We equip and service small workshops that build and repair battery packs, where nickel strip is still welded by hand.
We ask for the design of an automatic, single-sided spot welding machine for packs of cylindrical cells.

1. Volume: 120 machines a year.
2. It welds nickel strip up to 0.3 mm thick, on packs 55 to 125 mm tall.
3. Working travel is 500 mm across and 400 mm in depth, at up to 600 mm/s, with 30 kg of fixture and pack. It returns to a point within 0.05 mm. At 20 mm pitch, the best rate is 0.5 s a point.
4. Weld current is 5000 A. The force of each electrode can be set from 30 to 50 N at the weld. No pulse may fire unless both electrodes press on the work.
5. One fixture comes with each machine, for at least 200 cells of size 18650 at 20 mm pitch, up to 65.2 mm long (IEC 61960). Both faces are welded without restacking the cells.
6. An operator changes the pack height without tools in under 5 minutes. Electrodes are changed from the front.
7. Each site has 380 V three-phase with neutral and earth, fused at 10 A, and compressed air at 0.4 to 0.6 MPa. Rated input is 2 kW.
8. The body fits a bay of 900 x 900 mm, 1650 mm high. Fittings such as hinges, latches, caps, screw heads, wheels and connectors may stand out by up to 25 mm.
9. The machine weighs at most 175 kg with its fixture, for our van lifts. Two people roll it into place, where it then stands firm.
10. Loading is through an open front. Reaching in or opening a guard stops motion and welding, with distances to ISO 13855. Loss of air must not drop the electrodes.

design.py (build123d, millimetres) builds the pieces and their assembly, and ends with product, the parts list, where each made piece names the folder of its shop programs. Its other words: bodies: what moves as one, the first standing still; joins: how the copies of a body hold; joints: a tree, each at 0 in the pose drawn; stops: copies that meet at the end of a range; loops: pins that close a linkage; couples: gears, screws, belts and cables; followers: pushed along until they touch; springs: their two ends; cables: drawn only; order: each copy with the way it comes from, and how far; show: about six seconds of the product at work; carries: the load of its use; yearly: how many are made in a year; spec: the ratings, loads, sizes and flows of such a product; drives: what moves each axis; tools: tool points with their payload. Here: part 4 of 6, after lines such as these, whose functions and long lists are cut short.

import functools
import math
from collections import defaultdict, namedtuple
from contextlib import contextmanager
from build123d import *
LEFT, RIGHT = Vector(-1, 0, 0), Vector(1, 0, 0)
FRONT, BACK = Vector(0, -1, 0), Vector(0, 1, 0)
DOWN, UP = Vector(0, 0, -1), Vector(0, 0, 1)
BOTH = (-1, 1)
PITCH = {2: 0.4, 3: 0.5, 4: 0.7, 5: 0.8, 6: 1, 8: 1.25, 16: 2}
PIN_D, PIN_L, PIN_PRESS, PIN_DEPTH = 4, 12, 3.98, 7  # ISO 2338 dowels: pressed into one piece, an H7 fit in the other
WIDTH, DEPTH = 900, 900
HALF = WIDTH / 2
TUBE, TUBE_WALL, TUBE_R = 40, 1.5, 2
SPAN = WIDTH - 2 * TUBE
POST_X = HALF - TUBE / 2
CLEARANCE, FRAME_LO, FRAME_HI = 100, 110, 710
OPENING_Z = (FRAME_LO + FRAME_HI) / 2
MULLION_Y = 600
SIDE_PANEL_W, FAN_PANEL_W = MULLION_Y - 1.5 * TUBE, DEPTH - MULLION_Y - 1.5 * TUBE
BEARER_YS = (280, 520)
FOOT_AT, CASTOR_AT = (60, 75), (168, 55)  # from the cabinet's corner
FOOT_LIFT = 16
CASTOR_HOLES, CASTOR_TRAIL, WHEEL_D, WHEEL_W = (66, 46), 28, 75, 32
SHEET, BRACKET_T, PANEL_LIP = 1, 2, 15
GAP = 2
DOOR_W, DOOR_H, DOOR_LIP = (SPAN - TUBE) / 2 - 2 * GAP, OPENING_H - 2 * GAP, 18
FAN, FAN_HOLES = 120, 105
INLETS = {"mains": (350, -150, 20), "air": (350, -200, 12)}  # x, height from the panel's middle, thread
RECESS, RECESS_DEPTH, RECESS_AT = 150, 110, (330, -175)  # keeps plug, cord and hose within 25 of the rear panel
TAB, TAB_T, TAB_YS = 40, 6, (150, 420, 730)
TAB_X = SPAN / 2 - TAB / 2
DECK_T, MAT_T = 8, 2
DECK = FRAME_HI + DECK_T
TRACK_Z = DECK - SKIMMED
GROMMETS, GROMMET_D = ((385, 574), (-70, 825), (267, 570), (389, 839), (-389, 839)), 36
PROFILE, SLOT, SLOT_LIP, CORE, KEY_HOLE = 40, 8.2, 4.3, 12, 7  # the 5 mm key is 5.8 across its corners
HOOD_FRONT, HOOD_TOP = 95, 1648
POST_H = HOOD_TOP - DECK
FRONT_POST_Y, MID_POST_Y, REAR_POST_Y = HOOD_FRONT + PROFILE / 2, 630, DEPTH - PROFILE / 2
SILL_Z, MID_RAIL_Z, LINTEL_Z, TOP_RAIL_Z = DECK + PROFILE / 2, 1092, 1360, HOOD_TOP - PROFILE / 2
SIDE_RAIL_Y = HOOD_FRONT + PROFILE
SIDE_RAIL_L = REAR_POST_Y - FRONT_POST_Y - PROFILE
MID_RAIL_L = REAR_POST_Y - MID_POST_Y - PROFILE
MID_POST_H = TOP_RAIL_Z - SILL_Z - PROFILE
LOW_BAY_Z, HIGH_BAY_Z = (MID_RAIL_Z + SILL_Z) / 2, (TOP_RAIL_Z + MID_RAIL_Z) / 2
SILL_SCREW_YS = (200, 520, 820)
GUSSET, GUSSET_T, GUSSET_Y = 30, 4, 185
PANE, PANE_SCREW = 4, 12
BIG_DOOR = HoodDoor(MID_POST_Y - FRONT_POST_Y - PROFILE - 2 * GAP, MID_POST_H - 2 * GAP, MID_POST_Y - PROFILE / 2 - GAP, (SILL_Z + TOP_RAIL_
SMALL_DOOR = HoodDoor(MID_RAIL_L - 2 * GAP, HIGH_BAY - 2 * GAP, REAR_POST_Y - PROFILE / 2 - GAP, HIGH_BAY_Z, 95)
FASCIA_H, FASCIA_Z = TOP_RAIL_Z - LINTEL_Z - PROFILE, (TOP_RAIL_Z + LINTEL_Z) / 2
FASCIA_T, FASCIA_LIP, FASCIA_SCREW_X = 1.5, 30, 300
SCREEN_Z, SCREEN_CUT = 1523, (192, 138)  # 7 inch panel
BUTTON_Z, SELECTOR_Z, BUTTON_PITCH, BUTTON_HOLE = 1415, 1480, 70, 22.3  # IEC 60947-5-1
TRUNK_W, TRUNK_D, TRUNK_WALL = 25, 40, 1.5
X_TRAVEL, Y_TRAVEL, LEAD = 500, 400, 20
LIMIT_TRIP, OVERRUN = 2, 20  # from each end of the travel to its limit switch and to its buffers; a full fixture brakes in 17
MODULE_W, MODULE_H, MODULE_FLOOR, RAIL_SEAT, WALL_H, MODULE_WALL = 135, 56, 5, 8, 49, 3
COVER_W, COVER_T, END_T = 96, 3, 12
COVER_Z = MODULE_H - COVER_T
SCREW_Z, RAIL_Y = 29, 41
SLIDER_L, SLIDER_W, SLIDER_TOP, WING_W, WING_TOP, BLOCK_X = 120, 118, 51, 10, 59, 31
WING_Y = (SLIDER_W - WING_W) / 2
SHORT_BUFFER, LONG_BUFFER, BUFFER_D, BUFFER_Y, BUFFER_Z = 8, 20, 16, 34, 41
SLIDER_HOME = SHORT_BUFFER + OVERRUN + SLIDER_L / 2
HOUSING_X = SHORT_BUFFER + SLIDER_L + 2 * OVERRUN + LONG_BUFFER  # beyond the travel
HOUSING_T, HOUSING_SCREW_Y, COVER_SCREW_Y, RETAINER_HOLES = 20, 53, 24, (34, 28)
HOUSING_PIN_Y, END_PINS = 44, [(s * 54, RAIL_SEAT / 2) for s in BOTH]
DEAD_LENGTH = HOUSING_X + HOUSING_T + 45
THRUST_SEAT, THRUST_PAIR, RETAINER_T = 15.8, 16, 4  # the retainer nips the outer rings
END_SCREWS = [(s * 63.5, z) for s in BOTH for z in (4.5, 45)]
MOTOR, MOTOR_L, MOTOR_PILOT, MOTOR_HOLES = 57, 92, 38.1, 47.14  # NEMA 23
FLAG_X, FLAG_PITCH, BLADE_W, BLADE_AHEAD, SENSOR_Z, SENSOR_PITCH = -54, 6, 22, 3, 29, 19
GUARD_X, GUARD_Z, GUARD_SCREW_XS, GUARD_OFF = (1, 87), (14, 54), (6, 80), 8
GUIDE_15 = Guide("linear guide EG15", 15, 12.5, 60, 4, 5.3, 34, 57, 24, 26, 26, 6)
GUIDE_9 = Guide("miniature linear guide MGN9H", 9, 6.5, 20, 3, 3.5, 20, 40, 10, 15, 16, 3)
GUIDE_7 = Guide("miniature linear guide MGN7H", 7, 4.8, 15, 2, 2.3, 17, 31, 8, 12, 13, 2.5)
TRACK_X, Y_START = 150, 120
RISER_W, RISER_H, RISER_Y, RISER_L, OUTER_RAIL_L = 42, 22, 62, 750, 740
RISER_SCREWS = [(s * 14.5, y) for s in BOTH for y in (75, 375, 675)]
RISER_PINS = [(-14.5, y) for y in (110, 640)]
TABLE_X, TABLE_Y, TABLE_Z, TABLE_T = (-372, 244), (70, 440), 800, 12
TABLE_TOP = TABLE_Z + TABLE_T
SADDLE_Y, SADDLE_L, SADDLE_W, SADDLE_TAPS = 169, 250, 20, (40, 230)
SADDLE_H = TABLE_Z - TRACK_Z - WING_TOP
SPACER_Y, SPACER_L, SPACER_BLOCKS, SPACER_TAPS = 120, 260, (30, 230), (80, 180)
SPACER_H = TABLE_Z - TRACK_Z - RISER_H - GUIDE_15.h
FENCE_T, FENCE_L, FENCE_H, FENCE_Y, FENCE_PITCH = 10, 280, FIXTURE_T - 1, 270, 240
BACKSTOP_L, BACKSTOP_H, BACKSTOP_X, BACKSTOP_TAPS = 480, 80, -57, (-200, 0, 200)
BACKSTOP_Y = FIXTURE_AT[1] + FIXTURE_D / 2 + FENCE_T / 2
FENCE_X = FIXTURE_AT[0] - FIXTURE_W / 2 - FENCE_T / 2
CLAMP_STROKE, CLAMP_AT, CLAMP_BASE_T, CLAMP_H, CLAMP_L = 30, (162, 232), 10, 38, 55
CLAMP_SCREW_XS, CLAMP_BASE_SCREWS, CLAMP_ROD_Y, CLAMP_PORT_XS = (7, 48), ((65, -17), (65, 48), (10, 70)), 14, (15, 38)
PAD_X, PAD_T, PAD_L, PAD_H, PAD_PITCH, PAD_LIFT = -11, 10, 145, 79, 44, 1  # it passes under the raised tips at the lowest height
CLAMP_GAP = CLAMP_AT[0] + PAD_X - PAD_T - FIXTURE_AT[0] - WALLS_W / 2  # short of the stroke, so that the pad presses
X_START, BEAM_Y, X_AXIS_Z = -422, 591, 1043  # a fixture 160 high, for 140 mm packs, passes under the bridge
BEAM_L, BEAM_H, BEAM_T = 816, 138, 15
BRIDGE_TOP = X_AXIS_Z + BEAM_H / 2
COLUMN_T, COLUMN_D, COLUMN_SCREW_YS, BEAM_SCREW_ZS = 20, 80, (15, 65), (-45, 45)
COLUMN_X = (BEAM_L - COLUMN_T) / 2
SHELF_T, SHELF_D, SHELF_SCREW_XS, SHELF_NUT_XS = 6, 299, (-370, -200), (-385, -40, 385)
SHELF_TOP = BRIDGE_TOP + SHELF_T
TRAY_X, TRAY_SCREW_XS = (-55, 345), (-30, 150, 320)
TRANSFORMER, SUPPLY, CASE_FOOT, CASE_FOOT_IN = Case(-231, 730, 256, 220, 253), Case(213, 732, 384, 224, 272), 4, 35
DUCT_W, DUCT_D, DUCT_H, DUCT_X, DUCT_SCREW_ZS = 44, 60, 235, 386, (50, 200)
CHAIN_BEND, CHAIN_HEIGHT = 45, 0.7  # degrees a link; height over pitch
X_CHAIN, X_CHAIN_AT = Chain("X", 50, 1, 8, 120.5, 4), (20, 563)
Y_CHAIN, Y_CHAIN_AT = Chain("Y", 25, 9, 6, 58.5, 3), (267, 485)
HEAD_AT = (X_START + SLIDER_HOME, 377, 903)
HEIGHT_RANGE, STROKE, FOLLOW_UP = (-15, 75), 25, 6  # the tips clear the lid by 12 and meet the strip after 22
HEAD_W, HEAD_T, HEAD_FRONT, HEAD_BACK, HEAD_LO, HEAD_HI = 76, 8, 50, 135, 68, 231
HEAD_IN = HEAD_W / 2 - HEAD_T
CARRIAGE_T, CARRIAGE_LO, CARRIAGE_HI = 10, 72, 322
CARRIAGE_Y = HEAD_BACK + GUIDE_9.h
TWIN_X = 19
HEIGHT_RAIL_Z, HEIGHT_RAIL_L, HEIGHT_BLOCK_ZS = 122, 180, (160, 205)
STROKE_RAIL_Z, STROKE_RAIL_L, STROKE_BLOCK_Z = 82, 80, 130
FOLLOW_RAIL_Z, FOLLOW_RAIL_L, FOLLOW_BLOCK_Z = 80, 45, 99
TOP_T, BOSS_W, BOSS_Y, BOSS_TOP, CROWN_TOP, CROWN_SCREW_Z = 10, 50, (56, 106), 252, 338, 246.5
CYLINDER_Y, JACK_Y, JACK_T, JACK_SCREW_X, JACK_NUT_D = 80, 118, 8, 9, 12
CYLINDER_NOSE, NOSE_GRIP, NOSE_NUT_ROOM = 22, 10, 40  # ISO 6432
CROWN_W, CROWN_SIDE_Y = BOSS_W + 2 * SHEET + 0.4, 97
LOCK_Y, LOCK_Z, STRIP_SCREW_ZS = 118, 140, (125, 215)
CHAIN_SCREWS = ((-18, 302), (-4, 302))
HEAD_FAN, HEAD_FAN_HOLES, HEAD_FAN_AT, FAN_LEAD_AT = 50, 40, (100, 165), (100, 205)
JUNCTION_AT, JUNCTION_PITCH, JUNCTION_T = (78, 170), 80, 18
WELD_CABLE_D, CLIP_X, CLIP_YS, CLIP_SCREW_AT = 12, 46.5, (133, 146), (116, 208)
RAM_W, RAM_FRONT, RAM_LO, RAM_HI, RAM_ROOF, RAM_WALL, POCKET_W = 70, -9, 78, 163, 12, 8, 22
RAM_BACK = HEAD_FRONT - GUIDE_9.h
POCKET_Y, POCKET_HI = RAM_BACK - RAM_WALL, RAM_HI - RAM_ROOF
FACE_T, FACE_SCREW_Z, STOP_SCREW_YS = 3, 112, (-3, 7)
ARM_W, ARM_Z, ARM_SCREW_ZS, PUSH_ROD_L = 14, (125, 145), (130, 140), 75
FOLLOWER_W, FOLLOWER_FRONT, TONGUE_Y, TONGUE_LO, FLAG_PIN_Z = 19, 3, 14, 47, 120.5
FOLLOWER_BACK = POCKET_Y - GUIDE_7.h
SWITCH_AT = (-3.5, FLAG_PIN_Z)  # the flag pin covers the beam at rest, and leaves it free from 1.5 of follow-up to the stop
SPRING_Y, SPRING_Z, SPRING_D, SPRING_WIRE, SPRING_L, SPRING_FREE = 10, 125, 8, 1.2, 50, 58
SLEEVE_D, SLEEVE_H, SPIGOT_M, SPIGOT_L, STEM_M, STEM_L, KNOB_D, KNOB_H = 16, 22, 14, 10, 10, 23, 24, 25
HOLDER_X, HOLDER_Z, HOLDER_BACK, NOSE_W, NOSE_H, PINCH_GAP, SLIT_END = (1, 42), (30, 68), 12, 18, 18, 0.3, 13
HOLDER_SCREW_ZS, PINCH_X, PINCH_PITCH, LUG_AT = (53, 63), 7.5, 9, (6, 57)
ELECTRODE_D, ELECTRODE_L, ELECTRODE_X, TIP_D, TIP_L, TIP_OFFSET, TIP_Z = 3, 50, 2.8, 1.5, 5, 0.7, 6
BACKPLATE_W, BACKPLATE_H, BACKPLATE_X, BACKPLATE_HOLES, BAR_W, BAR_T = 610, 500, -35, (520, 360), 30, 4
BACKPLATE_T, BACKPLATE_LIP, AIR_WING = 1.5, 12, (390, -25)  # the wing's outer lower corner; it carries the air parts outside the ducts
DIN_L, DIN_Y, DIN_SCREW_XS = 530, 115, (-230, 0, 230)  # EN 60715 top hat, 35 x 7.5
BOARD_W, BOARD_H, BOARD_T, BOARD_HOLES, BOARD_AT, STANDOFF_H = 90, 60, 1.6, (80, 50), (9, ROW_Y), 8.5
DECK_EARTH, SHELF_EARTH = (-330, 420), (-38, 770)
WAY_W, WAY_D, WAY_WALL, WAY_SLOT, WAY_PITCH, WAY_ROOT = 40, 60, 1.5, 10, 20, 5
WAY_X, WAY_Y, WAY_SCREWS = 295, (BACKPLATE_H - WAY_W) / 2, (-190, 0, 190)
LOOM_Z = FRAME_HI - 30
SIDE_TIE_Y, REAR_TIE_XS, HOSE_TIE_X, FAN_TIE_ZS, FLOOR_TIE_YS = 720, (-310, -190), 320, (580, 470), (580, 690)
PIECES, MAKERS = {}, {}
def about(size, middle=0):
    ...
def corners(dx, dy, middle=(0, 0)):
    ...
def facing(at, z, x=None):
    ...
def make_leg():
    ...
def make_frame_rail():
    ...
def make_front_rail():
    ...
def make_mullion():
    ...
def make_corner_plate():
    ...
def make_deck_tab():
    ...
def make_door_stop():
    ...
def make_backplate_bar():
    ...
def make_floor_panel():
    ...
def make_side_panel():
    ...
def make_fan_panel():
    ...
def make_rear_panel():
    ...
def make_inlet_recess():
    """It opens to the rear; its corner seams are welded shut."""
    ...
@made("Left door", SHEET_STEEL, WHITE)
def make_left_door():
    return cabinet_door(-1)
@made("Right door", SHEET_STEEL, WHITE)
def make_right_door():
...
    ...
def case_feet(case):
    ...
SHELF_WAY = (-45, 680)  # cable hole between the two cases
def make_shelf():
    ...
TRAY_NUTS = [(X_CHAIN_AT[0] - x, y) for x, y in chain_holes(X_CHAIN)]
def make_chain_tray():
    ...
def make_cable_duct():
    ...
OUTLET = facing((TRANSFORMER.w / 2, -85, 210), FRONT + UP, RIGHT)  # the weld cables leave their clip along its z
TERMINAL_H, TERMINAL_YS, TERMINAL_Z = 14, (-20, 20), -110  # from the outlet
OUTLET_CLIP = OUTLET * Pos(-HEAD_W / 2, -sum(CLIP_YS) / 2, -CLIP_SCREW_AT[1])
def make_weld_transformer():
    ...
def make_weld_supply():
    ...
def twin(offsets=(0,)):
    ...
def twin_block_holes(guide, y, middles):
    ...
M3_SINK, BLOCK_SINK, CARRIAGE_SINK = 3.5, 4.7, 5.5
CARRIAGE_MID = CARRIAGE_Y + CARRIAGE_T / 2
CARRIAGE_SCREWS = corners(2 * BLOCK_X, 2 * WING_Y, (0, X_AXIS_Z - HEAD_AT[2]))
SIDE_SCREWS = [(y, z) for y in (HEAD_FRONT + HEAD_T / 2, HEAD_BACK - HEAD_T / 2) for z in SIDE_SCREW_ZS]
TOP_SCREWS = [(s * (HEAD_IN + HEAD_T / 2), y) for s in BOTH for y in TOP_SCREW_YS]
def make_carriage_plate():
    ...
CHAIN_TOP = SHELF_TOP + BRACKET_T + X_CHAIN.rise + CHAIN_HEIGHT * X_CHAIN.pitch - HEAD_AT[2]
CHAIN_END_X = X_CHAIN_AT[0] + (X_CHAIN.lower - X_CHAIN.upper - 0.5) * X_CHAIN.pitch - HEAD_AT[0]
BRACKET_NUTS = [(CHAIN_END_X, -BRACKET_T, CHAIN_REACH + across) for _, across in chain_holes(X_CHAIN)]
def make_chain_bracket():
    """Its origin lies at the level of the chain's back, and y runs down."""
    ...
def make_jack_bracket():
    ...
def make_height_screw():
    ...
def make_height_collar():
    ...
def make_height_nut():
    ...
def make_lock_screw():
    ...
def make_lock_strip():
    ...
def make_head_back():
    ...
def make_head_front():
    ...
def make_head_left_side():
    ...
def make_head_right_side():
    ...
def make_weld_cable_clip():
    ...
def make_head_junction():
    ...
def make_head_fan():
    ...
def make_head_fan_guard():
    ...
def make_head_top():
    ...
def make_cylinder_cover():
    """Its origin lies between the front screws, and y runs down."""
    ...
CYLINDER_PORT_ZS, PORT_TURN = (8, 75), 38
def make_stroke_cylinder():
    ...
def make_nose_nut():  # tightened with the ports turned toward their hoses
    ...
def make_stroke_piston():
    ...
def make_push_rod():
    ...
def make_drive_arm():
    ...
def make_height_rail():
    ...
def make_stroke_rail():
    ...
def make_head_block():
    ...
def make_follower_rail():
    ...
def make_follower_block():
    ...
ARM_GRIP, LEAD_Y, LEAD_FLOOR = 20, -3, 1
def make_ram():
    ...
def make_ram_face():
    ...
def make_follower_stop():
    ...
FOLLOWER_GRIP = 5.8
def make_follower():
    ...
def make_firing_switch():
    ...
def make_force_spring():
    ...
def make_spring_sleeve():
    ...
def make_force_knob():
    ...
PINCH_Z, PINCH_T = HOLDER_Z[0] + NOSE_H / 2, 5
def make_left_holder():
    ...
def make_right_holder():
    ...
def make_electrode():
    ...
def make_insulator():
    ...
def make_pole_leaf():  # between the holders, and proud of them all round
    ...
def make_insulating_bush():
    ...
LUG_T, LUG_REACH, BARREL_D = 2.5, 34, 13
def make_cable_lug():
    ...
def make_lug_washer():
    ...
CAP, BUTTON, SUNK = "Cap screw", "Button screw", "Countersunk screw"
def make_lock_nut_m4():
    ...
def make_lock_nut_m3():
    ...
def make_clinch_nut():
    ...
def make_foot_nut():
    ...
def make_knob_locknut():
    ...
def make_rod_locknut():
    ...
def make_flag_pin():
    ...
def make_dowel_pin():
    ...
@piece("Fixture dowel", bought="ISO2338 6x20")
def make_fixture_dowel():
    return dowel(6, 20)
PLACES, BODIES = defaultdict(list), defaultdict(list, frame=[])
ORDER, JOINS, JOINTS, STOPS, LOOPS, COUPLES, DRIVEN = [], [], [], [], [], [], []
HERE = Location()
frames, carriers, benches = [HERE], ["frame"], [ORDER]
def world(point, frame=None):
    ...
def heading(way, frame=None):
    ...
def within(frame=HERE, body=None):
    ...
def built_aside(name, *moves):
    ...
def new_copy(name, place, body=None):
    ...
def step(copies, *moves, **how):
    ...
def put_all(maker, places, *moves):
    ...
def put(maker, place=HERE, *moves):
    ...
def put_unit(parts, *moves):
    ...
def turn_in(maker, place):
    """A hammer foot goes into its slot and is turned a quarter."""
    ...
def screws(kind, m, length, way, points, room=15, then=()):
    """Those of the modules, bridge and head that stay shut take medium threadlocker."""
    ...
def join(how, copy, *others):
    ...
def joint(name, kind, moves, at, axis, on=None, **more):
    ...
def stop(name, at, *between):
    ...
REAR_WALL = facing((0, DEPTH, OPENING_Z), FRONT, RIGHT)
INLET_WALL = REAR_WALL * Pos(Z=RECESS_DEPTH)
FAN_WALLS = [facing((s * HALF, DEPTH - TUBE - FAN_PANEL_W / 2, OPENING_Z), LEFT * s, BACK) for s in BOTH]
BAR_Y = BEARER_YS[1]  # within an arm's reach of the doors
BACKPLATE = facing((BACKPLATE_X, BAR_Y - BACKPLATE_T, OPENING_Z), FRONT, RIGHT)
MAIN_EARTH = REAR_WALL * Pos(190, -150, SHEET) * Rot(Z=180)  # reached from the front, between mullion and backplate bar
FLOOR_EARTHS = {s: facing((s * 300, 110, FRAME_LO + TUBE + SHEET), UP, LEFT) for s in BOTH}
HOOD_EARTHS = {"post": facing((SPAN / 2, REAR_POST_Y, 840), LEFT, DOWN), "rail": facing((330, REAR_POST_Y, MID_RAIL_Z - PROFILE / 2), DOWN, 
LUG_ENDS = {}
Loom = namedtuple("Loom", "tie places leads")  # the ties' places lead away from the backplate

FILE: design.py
SIDE_LOOMS = {s: Loom(make_large_cable_tie, [facing((s * SPAN / 2, *at), LEFT * s, BACK) for at in ((MULLION_Y, OPENING_Z + WAY_Y), (SIDE_TIE_Y, LOOM_Z))], []) for s in BOTH}
FAN_LOOMS = {s: Loom(make_small_cable_tie, [facing((s * SPAN / 2, MULLION_Y, z), LEFT * s, DOWN) for z in FAN_TIE_ZS], []) for s in BOTH}
REAR_LOOM = Loom(make_medium_cable_tie, [facing((x, DEPTH - TUBE, LOOM_Z), FRONT, RIGHT) for x in REAR_TIE_XS], [])
HOSE_LOOM = Loom(make_hose_tie, [facing((HOSE_TIE_X, BAR_Y + TUBE / 2, LOOM_Z), BACK, LEFT)], [])
FLOOR_LOOM = Loom(make_medium_cable_tie, [facing((INLETS["mains"][0], y, FRAME_LO + TUBE + SHEET), UP, BACK) for y in FLOOR_TIE_YS], [])


def earth(name, place, screw_length=None):
    """A lug and a toothed washer, under a screw or under a nut on a stud. The coat is masked there."""
    with within(place * Pos(Z=0 if screw_length else 1)):
        put(make_earth_lug, HERE, UP * 20)
        put(make_earth_washer, Pos(Z=1), UP * 20)
        if screw_length:
            screws(BUTTON, 4, screw_length, DOWN, [(0, 0, 1.5)])
        else:
            put(make_lock_nut_m4, Pos(Z=1.5), UP * 20)
        LUG_ENDS[name] = [world((0, 14, 1)), world((0, 45, 12))]


def clinch(sheet, way, points):
    for nut in put_all(make_clinch_nut, [facing(p, way) for p in points], way * 20):
        join("press", nut, sheet)


def press_pins(into, way, points, proud=PIN_L / 2):
    """Dowels that stand out of a face along way."""
    for pin in put_all(make_dowel_pin, [facing(Vector(p) - way * (PIN_L - proud), way) for p in points], way * 20):
        join("press", pin, into)


def bolt_lug(place):
    with within(place):
        put(make_cable_lug, HERE, UP * 20)
        put(make_lug_washer, Pos(Z=LUG_T), UP * 20)
        screws(CAP, 8, 16, DOWN, [(0, 0, LUG_T + 2)])


def weld_tie_studs(onto, places):
    """Their threads are masked from the coat."""
    join("weld", onto, *put_all(make_tie_stud, places, heading(UP, places[0]) * 20))


def weld_frame():
    """MIG fillets on the tubes, stitches on the panels; powder coated as one."""
    levels, leg_ys = (FRAME_LO + TUBE / 2, FRAME_HI - TUBE / 2), (TUBE / 2, DEPTH - TUBE / 2)
    legs, cross, sides = {}, {}, {}
    for s in BOTH:
        for y in leg_ys:
            legs[s, y] = put(make_leg, Pos(s * POST_X, y, OPENING_Z), *([UP * 620] if legs else []))
    for z, up in zip(levels, (1, -1)):
        front, rear = leg_ys
        cross[front, z] = put(make_front_rail, facing((0, front, z), RIGHT * up, BACK), FRONT * 60)
        cross[rear, z] = put(make_frame_rail, facing((0, rear, z), RIGHT, FRONT), BACK * 60)
        for y in leg_ys:
            join("weld", cross[y, z], legs[-1, y], legs[1, y])
        for s in BOTH:
            sides[s, z] = put(make_frame_rail, facing((s * POST_X, DEPTH / 2, z), BACK, LEFT * s), RIGHT * s * 60)
            join("weld", sides[s, z], legs[s, front], legs[s, rear])
        if up > 0:
            with built_aside("floor", UP * 600):
                floor = put(make_floor_panel, Pos(0, DEPTH / 2, FRAME_LO + TUBE))
                join("weld", floor, *put_all(make_earth_stud, FLOOR_EARTHS.values(), UP * 20))
                weld_tie_studs(floor, FLOOR_LOOM.places)
            join("weld", floor, cross[front, z], cross[rear, z], sides[-1, z], sides[1, z])
    low, high = levels
    mullion = put(make_mullion, facing((0, front, OPENING_Z), UP, BACK), FRONT * 60)
    join("weld", mullion, cross[front, low], cross[front, high])
    for s in BOTH:
        side_mullion = put(make_mullion, facing((s * POST_X, MULLION_Y, OPENING_Z), UP, LEFT * s), RIGHT * s * 60)
        join("weld", side_mullion, sides[s, low], sides[s, high])
        on_mullion, on_rail = SIDE_LOOMS[s].places
        weld_tie_studs(side_mullion, [on_mullion, *FAN_LOOMS[s].places])
        weld_tie_studs(sides[s, high], [on_rail])
        join("weld", put(make_door_stop, facing((s * (TUBE / 2 + 7), DOOR_LIP, 560), BACK, RIGHT), FRONT * 60), mullion)
        for t, y in zip(BOTH, leg_ys):
            corner = facing((s * HALF, (1 + t) * DEPTH / 2, CLEARANCE if s == t else FRAME_LO), UP * s * t, LEFT * s)
            join("weld", put(make_corner_plate, corner, DOWN * 30), cross[y, low], sides[s, low])
        for y in TAB_YS:
            join("weld", put(make_deck_tab, Pos(s * TAB_X, y, FRAME_HI - TAB_T), UP * 30), sides[s, high])
    for y in BEARER_YS:
        cross[y, high] = put(make_frame_rail, facing((0, y, high), RIGHT, DOWN), UP * 60)
        join("weld", cross[y, high], sides[-1, high], sides[1, high])
    weld_tie_studs(cross[rear, high], REAR_LOOM.places)
    weld_tie_studs(cross[BAR_Y, high], HOSE_LOOM.places)
    for s, wall in zip(BOTH, FAN_WALLS):
        bar = facing((BACKPLATE_X + s * BACKPLATE_HOLES[0] / 2, BAR_Y, OPENING_Z), BACK, RIGHT)
        join("weld", put(make_backplate_bar, bar, RIGHT * s * 260), cross[BAR_Y, high], floor)
        side_wall = facing((s * HALF, TUBE + SIDE_PANEL_W / 2, OPENING_Z), LEFT * s, BACK)
        join("weld", put(make_side_panel, side_wall, RIGHT * s * 40), sides[s, low], sides[s, high])
        join("weld", put(make_fan_panel, wall, RIGHT * s * 40), sides[s, low], sides[s, high])
    with built_aside("rear panel", BACK * 150):
        panel = put(make_rear_panel, REAR_WALL)
        join("weld", put(make_inlet_recess, INLET_WALL * facing((*RECESS_AT, SHEET), DOWN, RIGHT), FRONT * 30), panel)
        join("weld", put(make_earth_stud, MAIN_EARTH, FRONT * 30), panel)
    join("weld", panel, cross[rear, low], cross[rear, high])


def fit_cabinet():
    for s, t in corners(2, 2):
        castor, foot = (Pos(s * (HALF - x), DEPTH / 2 + t * (DEPTH / 2 - y)) for x, y in (CASTOR_AT, FOOT_AT))
        with within(castor * Pos(Z=CLEARANCE)):
            wheel, axle = f"wheel {len(PLACES['Castor wheel']) + 1}", (0, -CASTOR_TRAIL, -AXLE_DROP)
            put_unit([(make_castor_fork, HERE), (make_castor_wheel, facing(axle, RIGHT), wheel)], DOWN * 30)
            joint(wheel, "hinge", wheel, axle, RIGHT)  # the fork swivels too
            screws(BUTTON, 6, 12, UP, [(x, y, -3) for x, y in corners(*CASTOR_HOLES)], 100)
        with within(foot), built_aside(f"foot {len(PLACES['Foot pad']) + 1}", DOWN * 50):
            put_unit([(make_foot_pad, Pos(Z=FOOT_LIFT)), (make_foot_stud, Pos(Z=FOOT_LIFT))])
            put(make_foot_nut, Pos(Z=CLEARANCE - 14.8), UP * 60)
    for wall in FAN_WALLS:  # the left one draws air in
        with within(wall):
            put(make_cabinet_fan, Pos(Z=SHEET), UP * 60)
            put(make_fan_guard, facing((0, 0, 0), DOWN, RIGHT), DOWN * 20)
            screws(BUTTON, 4, 35, UP, [(x, y, -1.8) for x, y in corners(FAN_HOLES, FAN_HOLES)])
            put_all(make_lock_nut_m4, [Pos(x, y, SHEET + 25) for x, y in corners(FAN_HOLES, FAN_HOLES)], UP * 30)
    earth("main", MAIN_EARTH)
    for s in BOTH:
        earth(("floor", s), FLOOR_EARTHS[s])
    with within(INLET_WALL):
        for (x, y, _), fitting, nut in zip(INLETS.values(), (make_mains_inlet, make_air_inlet), (make_mains_nut, make_inlet_nut)):
            put(fitting, facing((x, y), DOWN), DOWN * (RECESS_DEPTH + 30))
            put(nut, Pos(x, y, SHEET), UP * 30)
    for loom in (*SIDE_LOOMS.values(), *FAN_LOOMS.values(), REAR_LOOM, HOSE_LOOM, FLOOR_LOOM):
        put_all(loom.tie, loom.places, heading(UP, loom.places[0]) * 40)


def fit_controls():
    """The backplate is wired on the bench. Its looms are tied to the frame from above, before the deck goes on."""
    runs = [facing(duct.at, UP, duct.along) for duct in DUCTS]
    with built_aside("backplate", FRONT * 60, UP * 520), within(BACKPLATE):
        with within(Pos(Z=-BACKPLATE_T)):
            plate = put(make_backplate)
            clinch(plate, DOWN, BACKPLATE_NUTS)
            for standoff in put_all(make_standoff, [Pos(p) for p in corners(*BOARD_HOLES, BOARD_AT)], DOWN * 20):
                join("press", standoff, plate)
        rail = put(make_device_rail, Pos(Y=DIN_Y), UP * 20)
        screws(BUTTON, 4, 6, DOWN, [(x, DIN_Y, 1) for x in DIN_SCREW_XS])
        for name, device in RAIL_DEVICES.items():
            join("snap", put(make_contactor if name == "Second contactor" else MAKERS[name], Pos(device.x, device.y), UP * 140), rail)
        for maker, device in zip((make_mains_filter, make_stepper_drive, make_stepper_drive, make_motion_controller, make_valve_block, make_filter_regulator, make_earth_bar), SCREWED_DEVICES):
            put(maker, Pos(device.x, device.y), UP * 140)
        screws(BUTTON, 4, 8, DOWN, [(x, y, 2) for device in SCREWED_DEVICES for x, y in device_screws(device)])
        put(make_interlock_board, Pos(*BOARD_AT, STANDOFF_H), UP * 140)
        screws(BUTTON, 3, 6, DOWN, [(x, y, STANDOFF_H + BOARD_T) for x, y in corners(*BOARD_HOLES, BOARD_AT)])
        for maker, place in zip((make_top_duct, make_middle_duct, make_bottom_duct, make_side_duct, make_side_duct), runs):
            put(maker, place, UP * 140)
        screws(BUTTON, 4, 6, DOWN, [at + UP * WAY_WALL for at in WAY_NUTS], WAY_D)
    with within(BACKPLATE):
        screws(BUTTON, 4, 8, DOWN, corners(*BACKPLATE_HOLES))
        for maker, place in zip((make_top_duct_lid, make_middle_duct_lid, make_bottom_duct_lid, make_side_duct_lid, make_side_duct_lid), runs):
            lid = put(maker, place, UP * 100, BACK * 560)
            join("snap", lid, lid.replace(" lid", ""))


def fit_deck():
    """It is shimmed at its tabs until a straightedge lies flat on both seats."""
    with built_aside("deck", UP * 30):
        deck = put(make_deck, Pos(Z=FRAME_HI))
        press_pins(deck, UP, [(x, y, DECK) for x, y in COLUMN_PINS + TRACK_PINS], PIN_L - DECK_T)
        put_all(make_column, [Pos(s * COLUMN_X, BEAM_Y + BEAM_T, DECK) for s in BOTH], UP * 30)
        screws(CAP, 8, 25, UP, [(s * COLUMN_X, BEAM_Y + BEAM_T + y, FRAME_HI) for s in BOTH for y in COLUMN_SCREW_YS])
        earth("deck", facing((*DECK_EARTH, FRAME_HI), DOWN, LEFT), 8)
    screws(SUNK, 6, 16, DOWN, [(x, y, DECK) for x, y in DECK_SCREWS])
    join("glue", put(make_mat, Pos(Z=DECK), UP * 400), deck)
    for copy in put_all(make_deck_grommet, [Pos(x, y, DECK) for x, y in GROMMETS], UP * 30):
        join("snap", copy, deck)


Y_MODULE = facing((-TRACK_X, Y_START, TRACK_Z), UP, BACK)
X_MODULE = facing((X_START, BEAM_Y, X_AXIS_Z), FRONT, RIGHT)


def fit_rail(maker, guide, length, place, screw_length):
    with within(place):
        rail = put(maker, HERE, UP * 60)
        screws(CAP, guide.m, screw_length, DOWN, [(x, 0, guide.rail_h - guide.sink) for x in rail_holes(guide, length)])
    return rail


def fit_module(axis, body, travel, side, base, rail, screw, cover, vane):
    length, housing_x, spindle = travel + DEAD_LENGTH, travel + HOUSING_X, f"{axis} screw"

    def on_axis(x, across=BACK):
        return facing((x, 0, SCREW_Z), RIGHT, across)

    with built_aside(f"{axis} module", UP * 80):
        bed = put(base)
        for s in BOTH:
            fit_rail(rail, GUIDE_15, module_rail_length(travel), Pos(0, s * RAIL_Y, RAIL_SEAT), 14)
        with within(Pos(X=SLIDER_HOME), body):
            put_all(make_guide_block, [Pos(x, y, RAIL_SEAT) for x, y in corners(2 * BLOCK_X, 2 * RAIL_Y)], LEFT * 140)
            slider = put(make_slider, HERE, UP * 60)
            screws(CAP, 4, 16, DOWN, [(x, y, BLOCK_SCREW_Z) for x, y in BLOCK_SCREWS])
        nut_x = SLIDER_HOME + SLIDER_L / 2
        shaft, nut = put_unit([(screw, on_axis(0), spindle), (make_ball_nut, on_axis(nut_x), body)], RIGHT * (length + 20))
        with within(body=body):
            screws(CAP, 5, 20, LEFT, [(nut_x + 10, y, SCREW_Z + z) for y, z in NUT_SCREWS])
        # The tail bearing is pressed on by its inner ring while the screw's bare drive end stands against an anvil.
        inner, _ = put_unit([(make_tail_bearing_inner, on_axis(-8), spindle), (make_tail_bearing_outer, on_axis(-8))], LEFT * 20)
        join("press", inner, shaft)  # a k5 journal, drawn at its nominal size
        with built_aside(f"{axis} bearing housing", RIGHT * 120):
            put(make_bearing_housing, Pos(X=housing_x))
            far = put_all(make_long_buffer, [facing((housing_x, s * BUFFER_Y, BUFFER_Z), LEFT) for s in BOTH], LEFT * 20)
        for pin in put_all(make_dowel_pin, [Pos(housing_x + HOUSING_T / 2, s * HOUSING_PIN_Y, RAIL_SEAT - PIN_L / 2) for s in BOTH], DOWN * 20):
            join("press", pin, bed)
        screws(CAP, 5, 45, DOWN, [(housing_x + HOUSING_T / 2, s * HOUSING_SCREW_Y, COVER_Z - HOUSING_SINK) for s in BOTH])
        for x in (travel + SHOULDER_X, travel + SHOULDER_X + 8):
            put_unit([(make_thrust_bearing_inner, on_axis(x), spindle), (make_thrust_bearing_outer, on_axis(x))], RIGHT * 100)
        face = travel + SHOULDER_X + THRUST_PAIR
        put(make_bearing_retainer, on_axis(face), RIGHT * 80)
        screws(CAP, 3, 10, LEFT, [(face + RETAINER_T, y, z) for y, z in corners(*RETAINER_HOLES, (0, SCREW_Z))])
        with within(body=spindle):
            put(make_screw_locknut, on_axis(face), RIGHT * 80)
            coupling = put(make_coupling, on_axis(travel + COUPLING_X), RIGHT * 50)
        for x, way in ((0, LEFT), (length, RIGHT)):
            press_pins(bed, way, [(x, y, z) for y, z in END_PINS])
        put(make_motor_plate, Pos(X=length), RIGHT * 30)
        screws(CAP, 3, 16, LEFT, [(length + END_T - END_SINK, y, z) for y, z in END_SCREWS])
        flange_at = on_axis(length + END_T, FRONT)
        motor = put_unit([(make_motor, flange_at), (make_motor_rotor, flange_at, spindle)], RIGHT * 40)
        screws(CAP, 4, 14, LEFT, [(length + END_T + 5, y, z) for y, z in corners(MOTOR_HOLES, MOTOR_HOLES, (0, SCREW_Z))])
        join("clamp", coupling, shaft, motor[1])
        with built_aside(f"{axis} end plate", LEFT * 30):
            put(make_end_plate)
            near = put_all(make_short_buffer, [facing((0, s * BUFFER_Y, BUFFER_Z), RIGHT) for s in BOTH], RIGHT * 20)
        screws(CAP, 3, 16, RIGHT, [(END_SINK - END_T, y, z) for y, z in END_SCREWS])
        wall = side * MODULE_W / 2
        put_all(make_limit_sensor, [facing((x, wall, SENSOR_Z), BACK * side, LEFT * side) for x in sensor_xs(travel)], BACK * side * 20)
        screws(BUTTON, 3, 10, FRONT * side, [(x, wall + 3 * side, SENSOR_Z) for middle in sensor_xs(travel) for x in about(SENSOR_PITCH, middle)])
        with within(Pos(SLIDER_HOME + FLAG_X, side * WING_Y, WING_TOP + SHEET), body):
            put(vane, facing((0, 0, 0), DOWN, LEFT * side), UP * 30)
            screws(BUTTON, 3, 6, DOWN, [(x, 0) for x in about(FLAG_PITCH)])
    screws(BUTTON, 5, 12, DOWN, [(x, y, MODULE_FLOOR) for x, y in module_feet(travel)])
    put(cover, Pos(Z=COVER_Z), UP * 30)
    screws(BUTTON, 3, 8, DOWN, [(x, y, MODULE_H) for x, y in cover_screws(travel)])
    joint(axis, "slide", body, (SLIDER_HOME, 0, SCREW_Z), RIGHT, range=[-OVERRUN, travel + OVERRUN])
    joint(spindle, "hinge", spindle, (housing_x, 0, SCREW_Z), LEFT)
    stop(axis, -OVERRUN, slider, near[0])
    stop(axis, travel + OVERRUN, slider, far[0])
    COUPLES.append({"follows": spindle, "drive": axis, "ratio": 360 / LEAD, "between": [shaft, nut], "unit": True})
    DRIVEN.append({"joint": axis, "by": motor, "rated": 200, "peak": 500, "speed": 600})  # 0.7 N m at 1800 rpm, 2 N m at rest, 90% efficient


def chain_headings(chain, shift):
    """Each link's angle when the towed end has moved by shift toward the bend."""
    flat = chain.lower + math.floor(shift / (2 * chain.pitch))
    free = chain.lower + chain.upper - flat - 1
    low, high = 0, CHAIN_BEND
    for _ in range(40):
        first = (low + high) / 2
        angles = [0] * flat + [first + CHAIN_BEND * k for k in range(4)]
        above = sum(math.sin(math.radians(a)) for a in angles) - chain.rise / chain.pitch
        angles += [180 + math.degrees(math.asin(above / free))] * free
        reach = sum(math.cos(math.radians(a)) for a in angles) - chain.lower + chain.upper
        low, high = (first, high) if reach * chain.pitch > shift else (low, first)
    return angles


def chain_bends(chain, shift):
    angles = chain_headings(chain, shift)
    return [b - a for a, b in zip([0] + angles, angles)]


CHAIN_LINKS = defaultdict(list)


def lay_chain(chain, link, towed_by):
    """From the fixed end's pins at the origin."""
    pin, before = Vector(), "frame"
    for k, (angle, bend) in enumerate(zip(chain_headings(chain, 0), chain_bends(chain, 0)), 1):
        name, place = f"{chain.name} chain {k}", Location(pin, (0, -angle, 0))
        step([new_copy(link.name, place, name)], in_place="opened")  # its cheeks snap over the pins
        back = 0 if k == 1 else 1  # degrees of sag; the first link lies flat on its bed
        joint(name, "hinge", name, pin, FRONT, on=before, range=[round(-bend) - back, round(CHAIN_BEND + 1 - bend)], limp=True)
        CHAIN_LINKS[chain].append((name, frames[-1] * place))
        pin, before = world((chain.pitch, 0, 0), place), name
    LOOPS.append({"between": [before, towed_by], "at": world(pin), "axis": heading(FRONT)})


def fit_chain_end(chain, maker, place, screw_length):
    with within(place):
        put(maker, HERE, UP * 30)
        screws(BUTTON, chain.m, screw_length, DOWN, [(x, y, (0.06 - CHAIN_HEIGHT / 2) * chain.pitch) for x, y in chain_holes(chain)])


CLAMP = Pos(*CLAMP_AT, TABLE_TOP + CLAMP_BASE_T)


def fit_table():
    with within(Y_MODULE * facing((0, -MODULE_W / 2, 0), FRONT, RIGHT)):
        put_all(make_guard_spacer, [Pos(x, SENSOR_Z) for x in GUARD_SCREW_XS], UP * 20)
        put(make_sensor_guard, Pos(Z=GUARD_OFF), UP * 20)
        screws(BUTTON, 3, 16, DOWN, [(x, SENSOR_Z, GUARD_OFF + SHEET) for x in GUARD_SCREW_XS])
    with within(Pos(TRACK_X, RISER_Y, TRACK_Z)):
        with built_aside("riser", UP * 80):
            press_pins(put(make_riser), DOWN, RISER_PINS)
        screws(CAP, 5, 20, DOWN, [(x, y, RISER_H - RISER_SINK) for x, y in RISER_SCREWS])  # tightened with its shoulder dialled parallel to the Y module
        fit_rail(make_outer_rail, GUIDE_15, OUTER_RAIL_L, facing((0, OUTER_RAIL_Y, RISER_H), UP, BACK), 14)
    half_link = CHAIN_HEIGHT * Y_CHAIN.pitch / 2
    fixed_pin = facing((*Y_CHAIN_AT, DECK + MAT_T + half_link), UP, FRONT)
    fit_chain_end(Y_CHAIN, make_y_chain_end, fixed_pin * Pos(X=-Y_CHAIN.pitch), 10)
    with within(body="table"):
        put_all(make_guide_block, [facing((TRACK_X, SPACER_Y + y, TRACK_Z + RISER_H), UP, BACK) for y in SPACER_BLOCKS], FRONT * 400)
        put(make_table_spacer, Pos(TRACK_X, SPACER_Y, TABLE_Z - SPACER_H), UP * 40)
        screws(CAP, 4, 35, DOWN, [(TRACK_X + x, SPACER_Y + y, TABLE_Z - SPACER_SINK) for x, y in SPACER_SCREWS])
        wings = about(2 * WING_Y, -TRACK_X)
        put_all(make_saddle, [Pos(x, SADDLE_Y, TABLE_Z - SADDLE_H) for x in wings], UP * 40)
        screws(CAP, 5, 25, DOWN, [(x, SADDLE_Y + y, TABLE_Z - SADDLE_SINK) for x in wings for y in SADDLE_SCREW_YS])
        with built_aside("table", UP * 60):
            put(make_table, Pos(Z=TABLE_Z))
            put(make_fence, Pos(FENCE_X, FENCE_Y, TABLE_TOP), UP * 30)
            put(make_back_stop, Pos(BACKSTOP_X, BACKSTOP_Y, TABLE_TOP), UP * 30)
            screws(BUTTON, 5, 20, UP, [(x, y, TABLE_Z) for x, y in STOP_SCREWS])
            with within(Pos(*TOW_AT, TABLE_Z - TOW_T)):
                put(make_tow_plate, HERE, DOWN * 20)
                screws(BUTTON, 4, 16, UP, [(x, 0) for x in TOW_SCREW_XS])
                fit_chain_end(Y_CHAIN, make_y_chain_end, facing((0, -Y_CHAIN.pitch / 2, -half_link), DOWN, BACK), 6)
        screws(SUNK, 5, 20, DOWN, [(x, y, TABLE_TOP) for x, y in TABLE_SCREWS])
        with within(CLAMP):
            with built_aside("clamp", UP * 100):
                put(make_clamp_base, Pos(Z=-CLAMP_BASE_T))
                cylinder = put_unit([(make_clamp_cylinder, HERE), (make_clamp_piston, HERE, "clamp")], UP * 80)
                screws(CAP, 4, 45, DOWN, [(x, 0, CLAMP_H) for x in CLAMP_SCREW_XS])
                with within(facing((PAD_X, 0, CLAMP_H / 2), LEFT, FRONT), "clamp"):
                    pad = put(make_clamp_pad, HERE, UP * 30)
                    screws(SUNK, 5, 20, DOWN, [(x, 0, PAD_T) for x in about(PAD_PITCH)])
                    put(make_clamp_pin, Pos(0, NOSE_PIN_UP, PAD_T), UP * 20)
            screws(CAP, 5, 20, DOWN, CLAMP_BASE_SCREWS)  # tightened with the pin home in a fixture that lies on the back stop
            joint("clamp", "slide", "clamp", (0, 0, CLAMP_H / 2), LEFT, range=[0, CLAMP_GAP])  # with no fixture it runs on to the stroke's end
            stop("clamp", 0, *cylinder)
            stop("clamp", CLAMP_GAP, pad, "Fixture side-2")
            DRIVEN.append({"joint": "clamp", "by": cylinder, "rated": 160, "peak": 240, "speed": 100})  # at 0.4 and 0.6 MPa
    with within(fixed_pin):
        lay_chain(Y_CHAIN, make_y_chain_link, "table")

def fit_bridge():
    face = BEAM_Y + BEAM_T
    put(make_cable_duct, Pos(DUCT_X, face, DECK), RIGHT * 120)
    screws(BUTTON, 4, 10, BACK, [(COLUMN_X, face - 2, DECK + z) for z in DUCT_SCREW_ZS])
    with built_aside("beam", UP * 160):
        beam = put(make_beam, Pos(0, BEAM_Y, X_AXIS_Z))
        with within(X_MODULE):
            press_pins(beam, UP, module_pins(X_TRAVEL), MODULE_FLOOR)
    screws(CAP, 6, 20, BACK, [(x, BEAM_Y + BEAM_SINK, X_AXIS_Z + z) for x, z in BEAM_SCREWS])


def upright(x, y, z):
    """On a face that looks to the front, with x upward."""
    return facing((x, y, z), FRONT, UP)


FOLLOWERS = ("left electrode", "right electrode")


def build_ram():
    ram = put(make_ram)
    for x in twin():
        fit_rail(make_follower_rail, GUIDE_7, FOLLOW_RAIL_L, upright(x, POCKET_Y, FOLLOW_RAIL_Z), 8)
    put(make_drive_arm, HERE, BACK * 20)
    screws(CAP, 4, 30, BACK, [(0, RAM_BACK - ARM_GRIP, z) for z in ARM_SCREW_ZS])
    return ram


def fit_followers(ram):
    for s, name in zip(BOTH, FOLLOWERS):
        x = s * TWIN_X
        with within(body=name):
            put(make_follower_block, upright(x, POCKET_Y, FOLLOW_BLOCK_Z), DOWN * 50)
            with built_aside(f"{name} follower", FRONT * 50):
                follower = put(make_follower, Pos(X=x))
                join("press", put(make_flag_pin, facing((x, FOLLOWER_FRONT - 8, FLAG_PIN_Z), BACK), FRONT * 20), follower)
            screws(CAP, 2, 8, BACK, [(u, FOLLOWER_BACK - FOLLOWER_GRIP, z) for u, z in corners(GUIDE_7.across, GUIDE_7.along, (x, FOLLOW_BLOCK_Z))])
        put(make_firing_switch, facing((x + s * POCKET_W / 2, *SWITCH_AT), DOWN * s, LEFT * s), FRONT * 30)
        screws(BUTTON, 3, 10, LEFT * s, [(s * RAM_W / 2, *SWITCH_AT)])
        joint(name, "slide", name, (x, POCKET_Y, FOLLOW_BLOCK_Z), UP, range=[0, FOLLOW_UP])
        stop(name, 0, follower, "Follower stop-1")
        stop(name, FOLLOW_UP, follower, ram)
    put(make_follower_stop, Pos(Z=RAM_LO - FACE_T), FRONT * 40)
    screws(BUTTON, 3, 10, UP, [(0, y, RAM_LO - FACE_T) for y in STOP_SCREW_YS])


def fit_electrodes():
    """The followers' screws are tightened last, with a 1 mm feeler beside the leaf."""
    for s, name, holder in zip(BOTH, FOLLOWERS, (make_left_holder, make_right_holder)):
        x = s * TWIN_X
        with within(Pos(x, SPRING_Y)):
            put(make_spring_sleeve, Pos(Z=RAM_HI), UP * 30)
            put(make_force_spring, Pos(Z=SPRING_Z), UP * 80)
            with built_aside(f"{name} knob", UP * 30):
                put(make_force_knob, Pos(Z=SPRING_Z + SPRING_L + STEM_L))
                put(make_knob_locknut, Pos(Z=RAM_HI + SLEEVE_H), DOWN * 30)
        with within(body=name):
            put(make_insulator, facing((x, TONGUE_Y, HOLDER_SCREW_ZS[0]), FRONT, RIGHT), FRONT * 40)
            with built_aside(f"{name} holder", FRONT * 40):
                jaw = put(holder)
                put_all(make_insulating_bush, [facing((x, PINCH_GAP, z), FRONT) for z in HOLDER_SCREW_ZS], FRONT * 20)
                bolt_lug(facing((s * HOLDER_X[1], *LUG_AT), RIGHT * s, BACK))
                if s < 0:  # bonded behind the slit only
                    join("glue", put(make_pole_leaf, facing((-HOLDER_X[0], 0, 0), RIGHT, BACK), RIGHT * 20), jaw)
                join("clamp", put(make_electrode, facing((s * ELECTRODE_X, 0, TIP_Z), UP, RIGHT * s), DOWN * 40), jaw)
                screws(CAP, 3, 12, BACK, [(s * PINCH_X, -PINCH_T, z) for z in about(PINCH_PITCH, PINCH_Z)])
            screws(CAP, 3, 25, BACK, [(x, PINCH_GAP - 1.5, z) for z in HOLDER_SCREW_ZS])
    put(make_ram_face, facing((0, RAM_FRONT, FACE_SCREW_Z), FRONT, RIGHT), FRONT * 20)
    screws(BUTTON, 3, 10, BACK, [(0, RAM_FRONT - FACE_T, FACE_SCREW_Z)])


def clip_weld_cables():
    put(make_weld_cable_clip, HERE, RIGHT * 30)
    screws(BUTTON, 4, 10, LEFT, [(HEAD_W / 2 + 2, *CLIP_SCREW_AT)])


def fit_head():
    with within(body="carriage"):
        put(make_carriage_plate, HERE, FRONT * 30)
        screws(CAP, 5, 16, BACK, [(x, CARRIAGE_Y + CARRIAGE_SINK, z) for x, z in CARRIAGE_SCREWS])
        for x in twin():
            fit_rail(make_height_rail, GUIDE_9, HEIGHT_RAIL_L, upright(x, CARRIAGE_Y, HEIGHT_RAIL_Z), 8)
    with within(body="head"):
        put_all(make_head_block, [upright(x, CARRIAGE_Y, z) for x in twin() for z in HEIGHT_BLOCK_ZS], UP * 200)
        put(make_head_back, HERE, FRONT * 30)
        screws(CAP, 3, 6, BACK, twin_block_holes(GUIDE_9, HEAD_BACK - HEAD_T + BLOCK_SINK, HEIGHT_BLOCK_ZS))
        put(make_head_left_side, HERE, LEFT * 30)
        with built_aside("fan side", RIGHT * 30):
            put(make_head_right_side)
            put(make_head_fan, facing((HEAD_IN, *HEAD_FAN_AT), LEFT, BACK), LEFT * 20)
            put(make_head_fan_guard, facing((HEAD_W / 2, *HEAD_FAN_AT), RIGHT, BACK), RIGHT * 20)
            holes = corners(HEAD_FAN_HOLES, HEAD_FAN_HOLES, HEAD_FAN_AT)
            screws(BUTTON, 3, 25, LEFT, [(HEAD_W / 2 + 1.5, y, z) for y, z in holes])
            put_all(make_lock_nut_m3, [facing((HEAD_IN - 10, y, z), LEFT) for y, z in holes], LEFT * 20)
        with built_aside("ram and its guide", FRONT * 60):
            put(make_head_front)
            for x in twin():
                fit_rail(make_stroke_rail, GUIDE_9, STROKE_RAIL_L, upright(x, HEAD_FRONT, STROKE_RAIL_Z), 8)
            joint("stroke", "slide", "ram", (0, CYLINDER_Y, STROKE_BLOCK_Z), DOWN, range=[0, STROKE])
            with within(body="ram"):
                put_all(make_head_block, [upright(x, HEAD_FRONT, STROKE_BLOCK_Z) for x in twin()], UP * 130)
                with built_aside("ram", FRONT * 70):
                    ram = build_ram()
                screws(CAP, 3, 6, BACK, twin_block_holes(GUIDE_9, POCKET_Y + BLOCK_SINK, [STROKE_BLOCK_Z]))
                fit_followers(ram)
                fit_electrodes()
        for s in BOTH:
            screws(CAP, 3, 10, LEFT * s, [(s * (HEAD_W / 2 - M3_SINK), y, z) for y, z in SIDE_SCREWS])
        with built_aside("head top", UP * 200):
            top = put(make_head_top)
            nut = put(make_height_nut, Pos(0, JACK_Y, HEAD_HI), DOWN * 20)
            join("press", nut, top)
            with within(Pos(Y=CYLINDER_Y)):
                cylinder = put_unit([(make_stroke_cylinder, Pos(Z=BOSS_TOP) * Rot(Z=PORT_TURN)), (make_stroke_piston, Pos(Z=BOSS_TOP), "ram")], UP * 60)
                put(make_nose_nut, facing((0, 0, BOSS_TOP - NOSE_GRIP), DOWN), DOWN * 50)
                with within(Pos(Z=ARM_Z[1]), "ram"):
                    put(make_rod_locknut, Pos(Z=PUSH_ROD_L), DOWN * 30)
                    put(make_push_rod, HERE, DOWN * 30)
        screws(CAP, 4, 16, DOWN, [(x, y, HEAD_HI + TOP_T) for x, y in TOP_SCREWS])
        with within(body="ram"):
            screws(CAP, 6, 30, UP, [(0, CYLINDER_Y, ARM_Z[0])], 110)
        put(make_cylinder_cover, facing((0, BOSS_Y[0] - SHEET, CROWN_SCREW_Z), BACK, RIGHT), FRONT * 60)
        screws(BUTTON, 3, 6, BACK, [(x, BOSS_Y[0] - SHEET, CROWN_SCREW_Z) for x in twin()])
        for s in BOTH:
            screws(BUTTON, 3, 6, LEFT * s, [(s * CROWN_W / 2, CROWN_SIDE_Y, CROWN_SCREW_Z)])
        clip_weld_cables()
        with within(facing((-HEAD_W / 2, *JUNCTION_AT), LEFT, UP)):
            put(make_head_junction, HERE, UP * 30)
            screws(CAP, 3, 25, DOWN, [(x, 0, JUNCTION_T) for x in about(JUNCTION_PITCH)])
        for end in (0, STROKE):
            stop("stroke", end, *cylinder)
        DRIVEN.append({"joint": "stroke", "by": cylinder, "rated": 125, "peak": 188, "speed": 200})  # at 0.4 and 0.6 MPa; throttled for 0.5 s a point
    with within(body="carriage"):
        with within(Pos(0, JACK_Y, CARRIAGE_HI)):
            with built_aside("height screw", UP * 130):
                put(make_jack_bracket)
                with within(body="height screw"):
                    jack = put(make_height_screw, Pos(Z=JACK_T), UP * 140)
                    join("clamp", put(make_height_collar, Pos(Z=-5.05), DOWN * 130), jack)  # set with 0.05 of end play
            screws(CAP, 4, 16, DOWN, [(s * JACK_SCREW_X, CARRIAGE_MID - JACK_Y, JACK_T) for s in BOTH])
        with within(facing((-HEAD_W / 2 - BRACKET_T, LOCK_Y, LOCK_Z), RIGHT, BACK)):
            strip = put(make_lock_strip, HERE, BACK * 240)
            screws(BUTTON, 4, 8, UP, [(CARRIAGE_MID - LOCK_Y, z - LOCK_Z) for z in STRIP_SCREW_ZS])
            with within(body="height lock"):
                lock = put(make_lock_screw, facing((0, 0, 0), DOWN), DOWN * 25)
            joint("height lock", "screw", "height lock", (0, 0, 0), DOWN, on="head", pitch=PITCH[6], range=[0, 360 * HEAD_T / PITCH[6]], comes_out=True)
        joint("height screw", "hinge", "height screw", (0, JACK_Y, CARRIAGE_HI), DOWN, range=[360 * z / PITCH[8] for z in HEIGHT_RANGE], after={"height lock": 180})
        joint("height", "slide", "head", (0, JACK_Y, HEAD_HI), UP, range=HEIGHT_RANGE, holds_by=[lock, strip], after={"height lock": 180})
        COUPLES.append({"follows": "height", "drive": "height screw", "ratio": PITCH[8] / 360, "between": [nut, jack]})
        for end in HEIGHT_RANGE:
            stop("height", end, lock, strip)
        back = CARRIAGE_Y + CARRIAGE_T
        with built_aside("chain bracket", UP * 80):
            with within(facing((0, back, CHAIN_TOP), BACK, RIGHT)):
                clinch(put(make_chain_bracket), FRONT, BRACKET_NUTS)
            towed = (CHAIN_END_X + X_CHAIN.pitch / 2, X_CHAIN_AT[1] - HEAD_AT[1], CHAIN_TOP - CHAIN_HEIGHT * X_CHAIN.pitch / 2)
            fit_chain_end(X_CHAIN, make_x_chain_end, facing(towed, DOWN, LEFT), 8)
        screws(BUTTON, 4, 10, FRONT, [(x, back + BRACKET_T, z) for x, z in CHAIN_SCREWS])


def slide_in(maker, length, place, *moves):
    """A profile with a screw in each end of its core, whose heads run in its neighbours' slots."""
    with built_aside(f"{maker.name.lower()} {len(PLACES[maker.name]) + 1}", *moves), within(place):
        bar = put(maker)
        screws(BUTTON, 8, 20, UP, [(0, 0, -SLOT_LIP)])
        screws(BUTTON, 8, 20, DOWN, [(0, 0, length + SLOT_LIP)])
    return bar


def door_frame(door, s):
    return facing((s * HALF, door.y, door.z), RIGHT * s, FRONT)


def hinge_nuts(door, s):
    places = [door_frame(door, s) * facing((POST_LEAF_X - GAP / 2, y), UP, BACK) for y in hinge_ys(door)]
    put_all(make_double_slot_nut, places, UP * POST_H)


def cross_rail(y, z, maker=make_cross_rail):
    return slide_in(maker, SPAN, facing((-SPAN / 2, y, z), RIGHT, BACK), UP * (HOOD_TOP - z + 40))


def erect_hood():
    for s in BOTH:
        x = s * POST_X
        screws(BUTTON, 8, 12, DOWN, [(x, y, DECK + SLOT_LIP) for y in SILL_SCREW_YS])
        with built_aside(f"sill and post {BOTH.index(s) + 1}", BACK * 800):  # the post's screw is tightened through the sill from below
            slide_in(make_sill, SIDE_RAIL_L, facing((x, SIDE_RAIL_Y, SILL_Z), BACK, RIGHT))
            slide_in(make_middle_post, MID_POST_H, Pos(x, MID_POST_Y, DECK + PROFILE), BACK * 320)
        with within(facing((s * SPAN / 2, GUSSET_Y, DECK), UP, LEFT * s)):
            turn_in(make_slot_nut, facing((0, 0, PROFILE / 2), RIGHT, BACK))
            put(make_sill_gusset, HERE, UP * 40)
            screws(BUTTON, 5, 12, DOWN, [(PROFILE / 2, 0, GUSSET_T)])
            screws(BUTTON, 5, 12, LEFT, [(GUSSET_T, 0, PROFILE / 2)])
        hinge_nuts(BIG_DOOR, s)
        slide_in(make_middle_rail, MID_RAIL_L, facing((x, MID_POST_Y + PROFILE / 2, MID_RAIL_Z), BACK, RIGHT), UP * 580)
        slide_in(make_top_rail, SIDE_RAIL_L, facing((x, SIDE_RAIL_Y, TOP_RAIL_Z), BACK, RIGHT), BACK * 800)
        put(make_front_post, Pos(x, FRONT_POST_Y, DECK), UP * 950)
        put(make_rear_post, Pos(x, REAR_POST_Y, DECK), UP * 950)
        hinge_nuts(SMALL_DOOR, s)
    cross_rail(REAR_POST_Y, SILL_Z, make_rear_sill)
    cross_rail(REAR_POST_Y, MID_RAIL_Z)
    for name, place in HOOD_EARTHS.items():
        turn_in(make_slot_earth, place)
        earth(name, place)
    fit_on_slot(make_short_trunking, facing((170, REAR_POST_Y - PROFILE / 2, MID_RAIL_Z), FRONT, RIGHT), TRUNK_SCREWS["Short trunking"], BUTTON, 10, TRUNK_WALL)


TRANSFORMER_AT = Pos(TRANSFORMER.x, TRANSFORMER.y, SHELF_TOP)


def fit_weld_supply():
    for x in SHELF_NUT_XS:
        turn_in(make_slot_nut, Pos(x, REAR_POST_Y, BRIDGE_TOP))
    with built_aside("weld supply", UP * 560):
        shelf = put(make_shelf, Pos(0, BEAM_Y, BRIDGE_TOP))
        join("snap", put(make_shelf_grommet, Pos(*SHELF_WAY, SHELF_TOP), UP * 20), shelf)
        earth("shelf", facing((*SHELF_EARTH, SHELF_TOP), UP, LEFT), 8)
        for maker, case in ((make_weld_transformer, TRANSFORMER), (make_weld_supply, SUPPLY)):
            put(maker, Pos(case.x, case.y, SHELF_TOP), UP * 30)
            screws(CAP, 5, 16, UP, [(x, y, BRIDGE_TOP) for x, y in case_feet(case)])
            if case is TRANSFORMER:
                with within(TRANSFORMER_AT):
                    for y in TERMINAL_YS:
                        bolt_lug(OUTLET * facing((TERMINAL_H, y, TERMINAL_Z), RIGHT, UP))
                    with within(OUTLET_CLIP):
                        clip_weld_cables()
    screws(BUTTON, 5, 16, DOWN, [(x, BEAM_Y + BEAM_T / 2, SHELF_TOP) for x in SHELF_SCREW_XS] + [(x, REAR_POST_Y, SHELF_TOP) for x in SHELF_NUT_XS])
    with within(Pos(0, X_CHAIN_AT[1], SHELF_TOP)), built_aside("chain tray", UP * 560):
        clinch(put(make_chain_tray), DOWN, TRAY_NUTS)
    screws(BUTTON, 5, 20, DOWN, [(x, BEAM_Y + BEAM_T / 2, SHELF_TOP + BRACKET_T) for x in TRAY_SCREW_XS])
    with within(Pos(*X_CHAIN_AT, SHELF_TOP + BRACKET_T + CHAIN_HEIGHT * X_CHAIN.pitch / 2)):
        fit_chain_end(X_CHAIN, make_x_chain_end, Pos(X=-X_CHAIN.pitch), 8)
        lay_chain(X_CHAIN, make_x_chain_link, "carriage")


FASCIA = facing((0, HOOD_FRONT, 0), FRONT, RIGHT)


def build_fascia():
    panel, stud_at = put(make_fascia, facing((0, FASCIA_Z), DOWN, RIGHT)), facing((220, SCREEN_Z, -FASCIA_T), DOWN, LEFT)
    join("weld", put(make_earth_stud, stud_at, DOWN * 40), panel)
    earth("fascia", stud_at)
    with within(Pos(Y=SCREEN_Z)):
        put_unit([(make_touchscreen, HERE), (make_touchscreen_glass, HERE)], UP * 50)
        put_all(make_screen_clip, [facing((x, y), UP, RIGHT * x) for x, y in SCREEN_CLIPS], DOWN * 40)
        screws(BUTTON, 4, 10, UP, [(x, y, -32) for x, y in SCREEN_CLIPS])
    heads = [[make_start_button], [make_stop_button], [make_step_button], [make_reset_button], [make_emergency_stop, make_stop_collar]] + 2 * [[make_selector_knob, make_selector_ring]]
    places = [Pos(x, BUTTON_Z) for x in BUTTON_XS] + [Pos(x, SELECTOR_Z) * Rot(Z=45) for x in SELECTOR_XS]
    for head, place in zip(heads, places):
        put_unit([(maker, place) for maker in (make_switch_body, *head)], UP * 60)
    put_all(make_switch_nut, [place * Pos(Z=-FASCIA_T - 6) for place in places], DOWN * 60)


def fit_pane(maker, fixings, bay):
    with within(bay):
        for at, way in fixings:
            turn_in(make_pane_block, facing(at + DOWN * PROFILE / 2, way, UP.cross(way)))
        put(maker, Pos(Z=-PANE), UP * 30)
        screws(BUTTON, 4, 12, DOWN, [at + way * PANE_SCREW for at, way in fixings])


def fit_on_slot(maker, place, xs, kind, length, grip, moves=(UP * 45,)):
    with within(place):
        for x in xs:
            turn_in(make_slot_nut, Pos(X=x))
        put(maker, HERE, *moves)
        screws(kind, 5, length, DOWN, [(x, 0, grip) for x in xs], 45)


def fit_trunking():
    with within(facing((GROMMETS[4][0], REAR_POST_Y - PROFILE / 2, 0), FRONT, UP)):
        zs = TRUNK_SCREWS["Post trunking"]
        for z in zs:
            turn_in(make_slot_nut, Pos(X=z) * Rot(Z=90))
        put(make_post_trunking, HERE, RIGHT * POST_H)
        for z, bay in zip(zs, (LOW_BAY_Z, LOW_BAY_Z, HIGH_BAY_Z)):  # reached through the open side
            screws(BUTTON, 5, 10, DOWN, [(z, 0, TRUNK_WALL)], TRUNK_D + 10, then=(RIGHT * (bay - z), BACK * 150))
    for maker, place in ((make_roof_trunking, facing((-SPAN / 2, 490, TOP_RAIL_Z), RIGHT, BACK)), (make_short_trunking, facing((-160, SIDE_RAIL_Y, TOP_RAIL_Z), BACK, RIGHT))):
        fit_on_slot(maker, place, TRUNK_SCREWS[maker.name], BUTTON, 10, TRUNK_WALL)
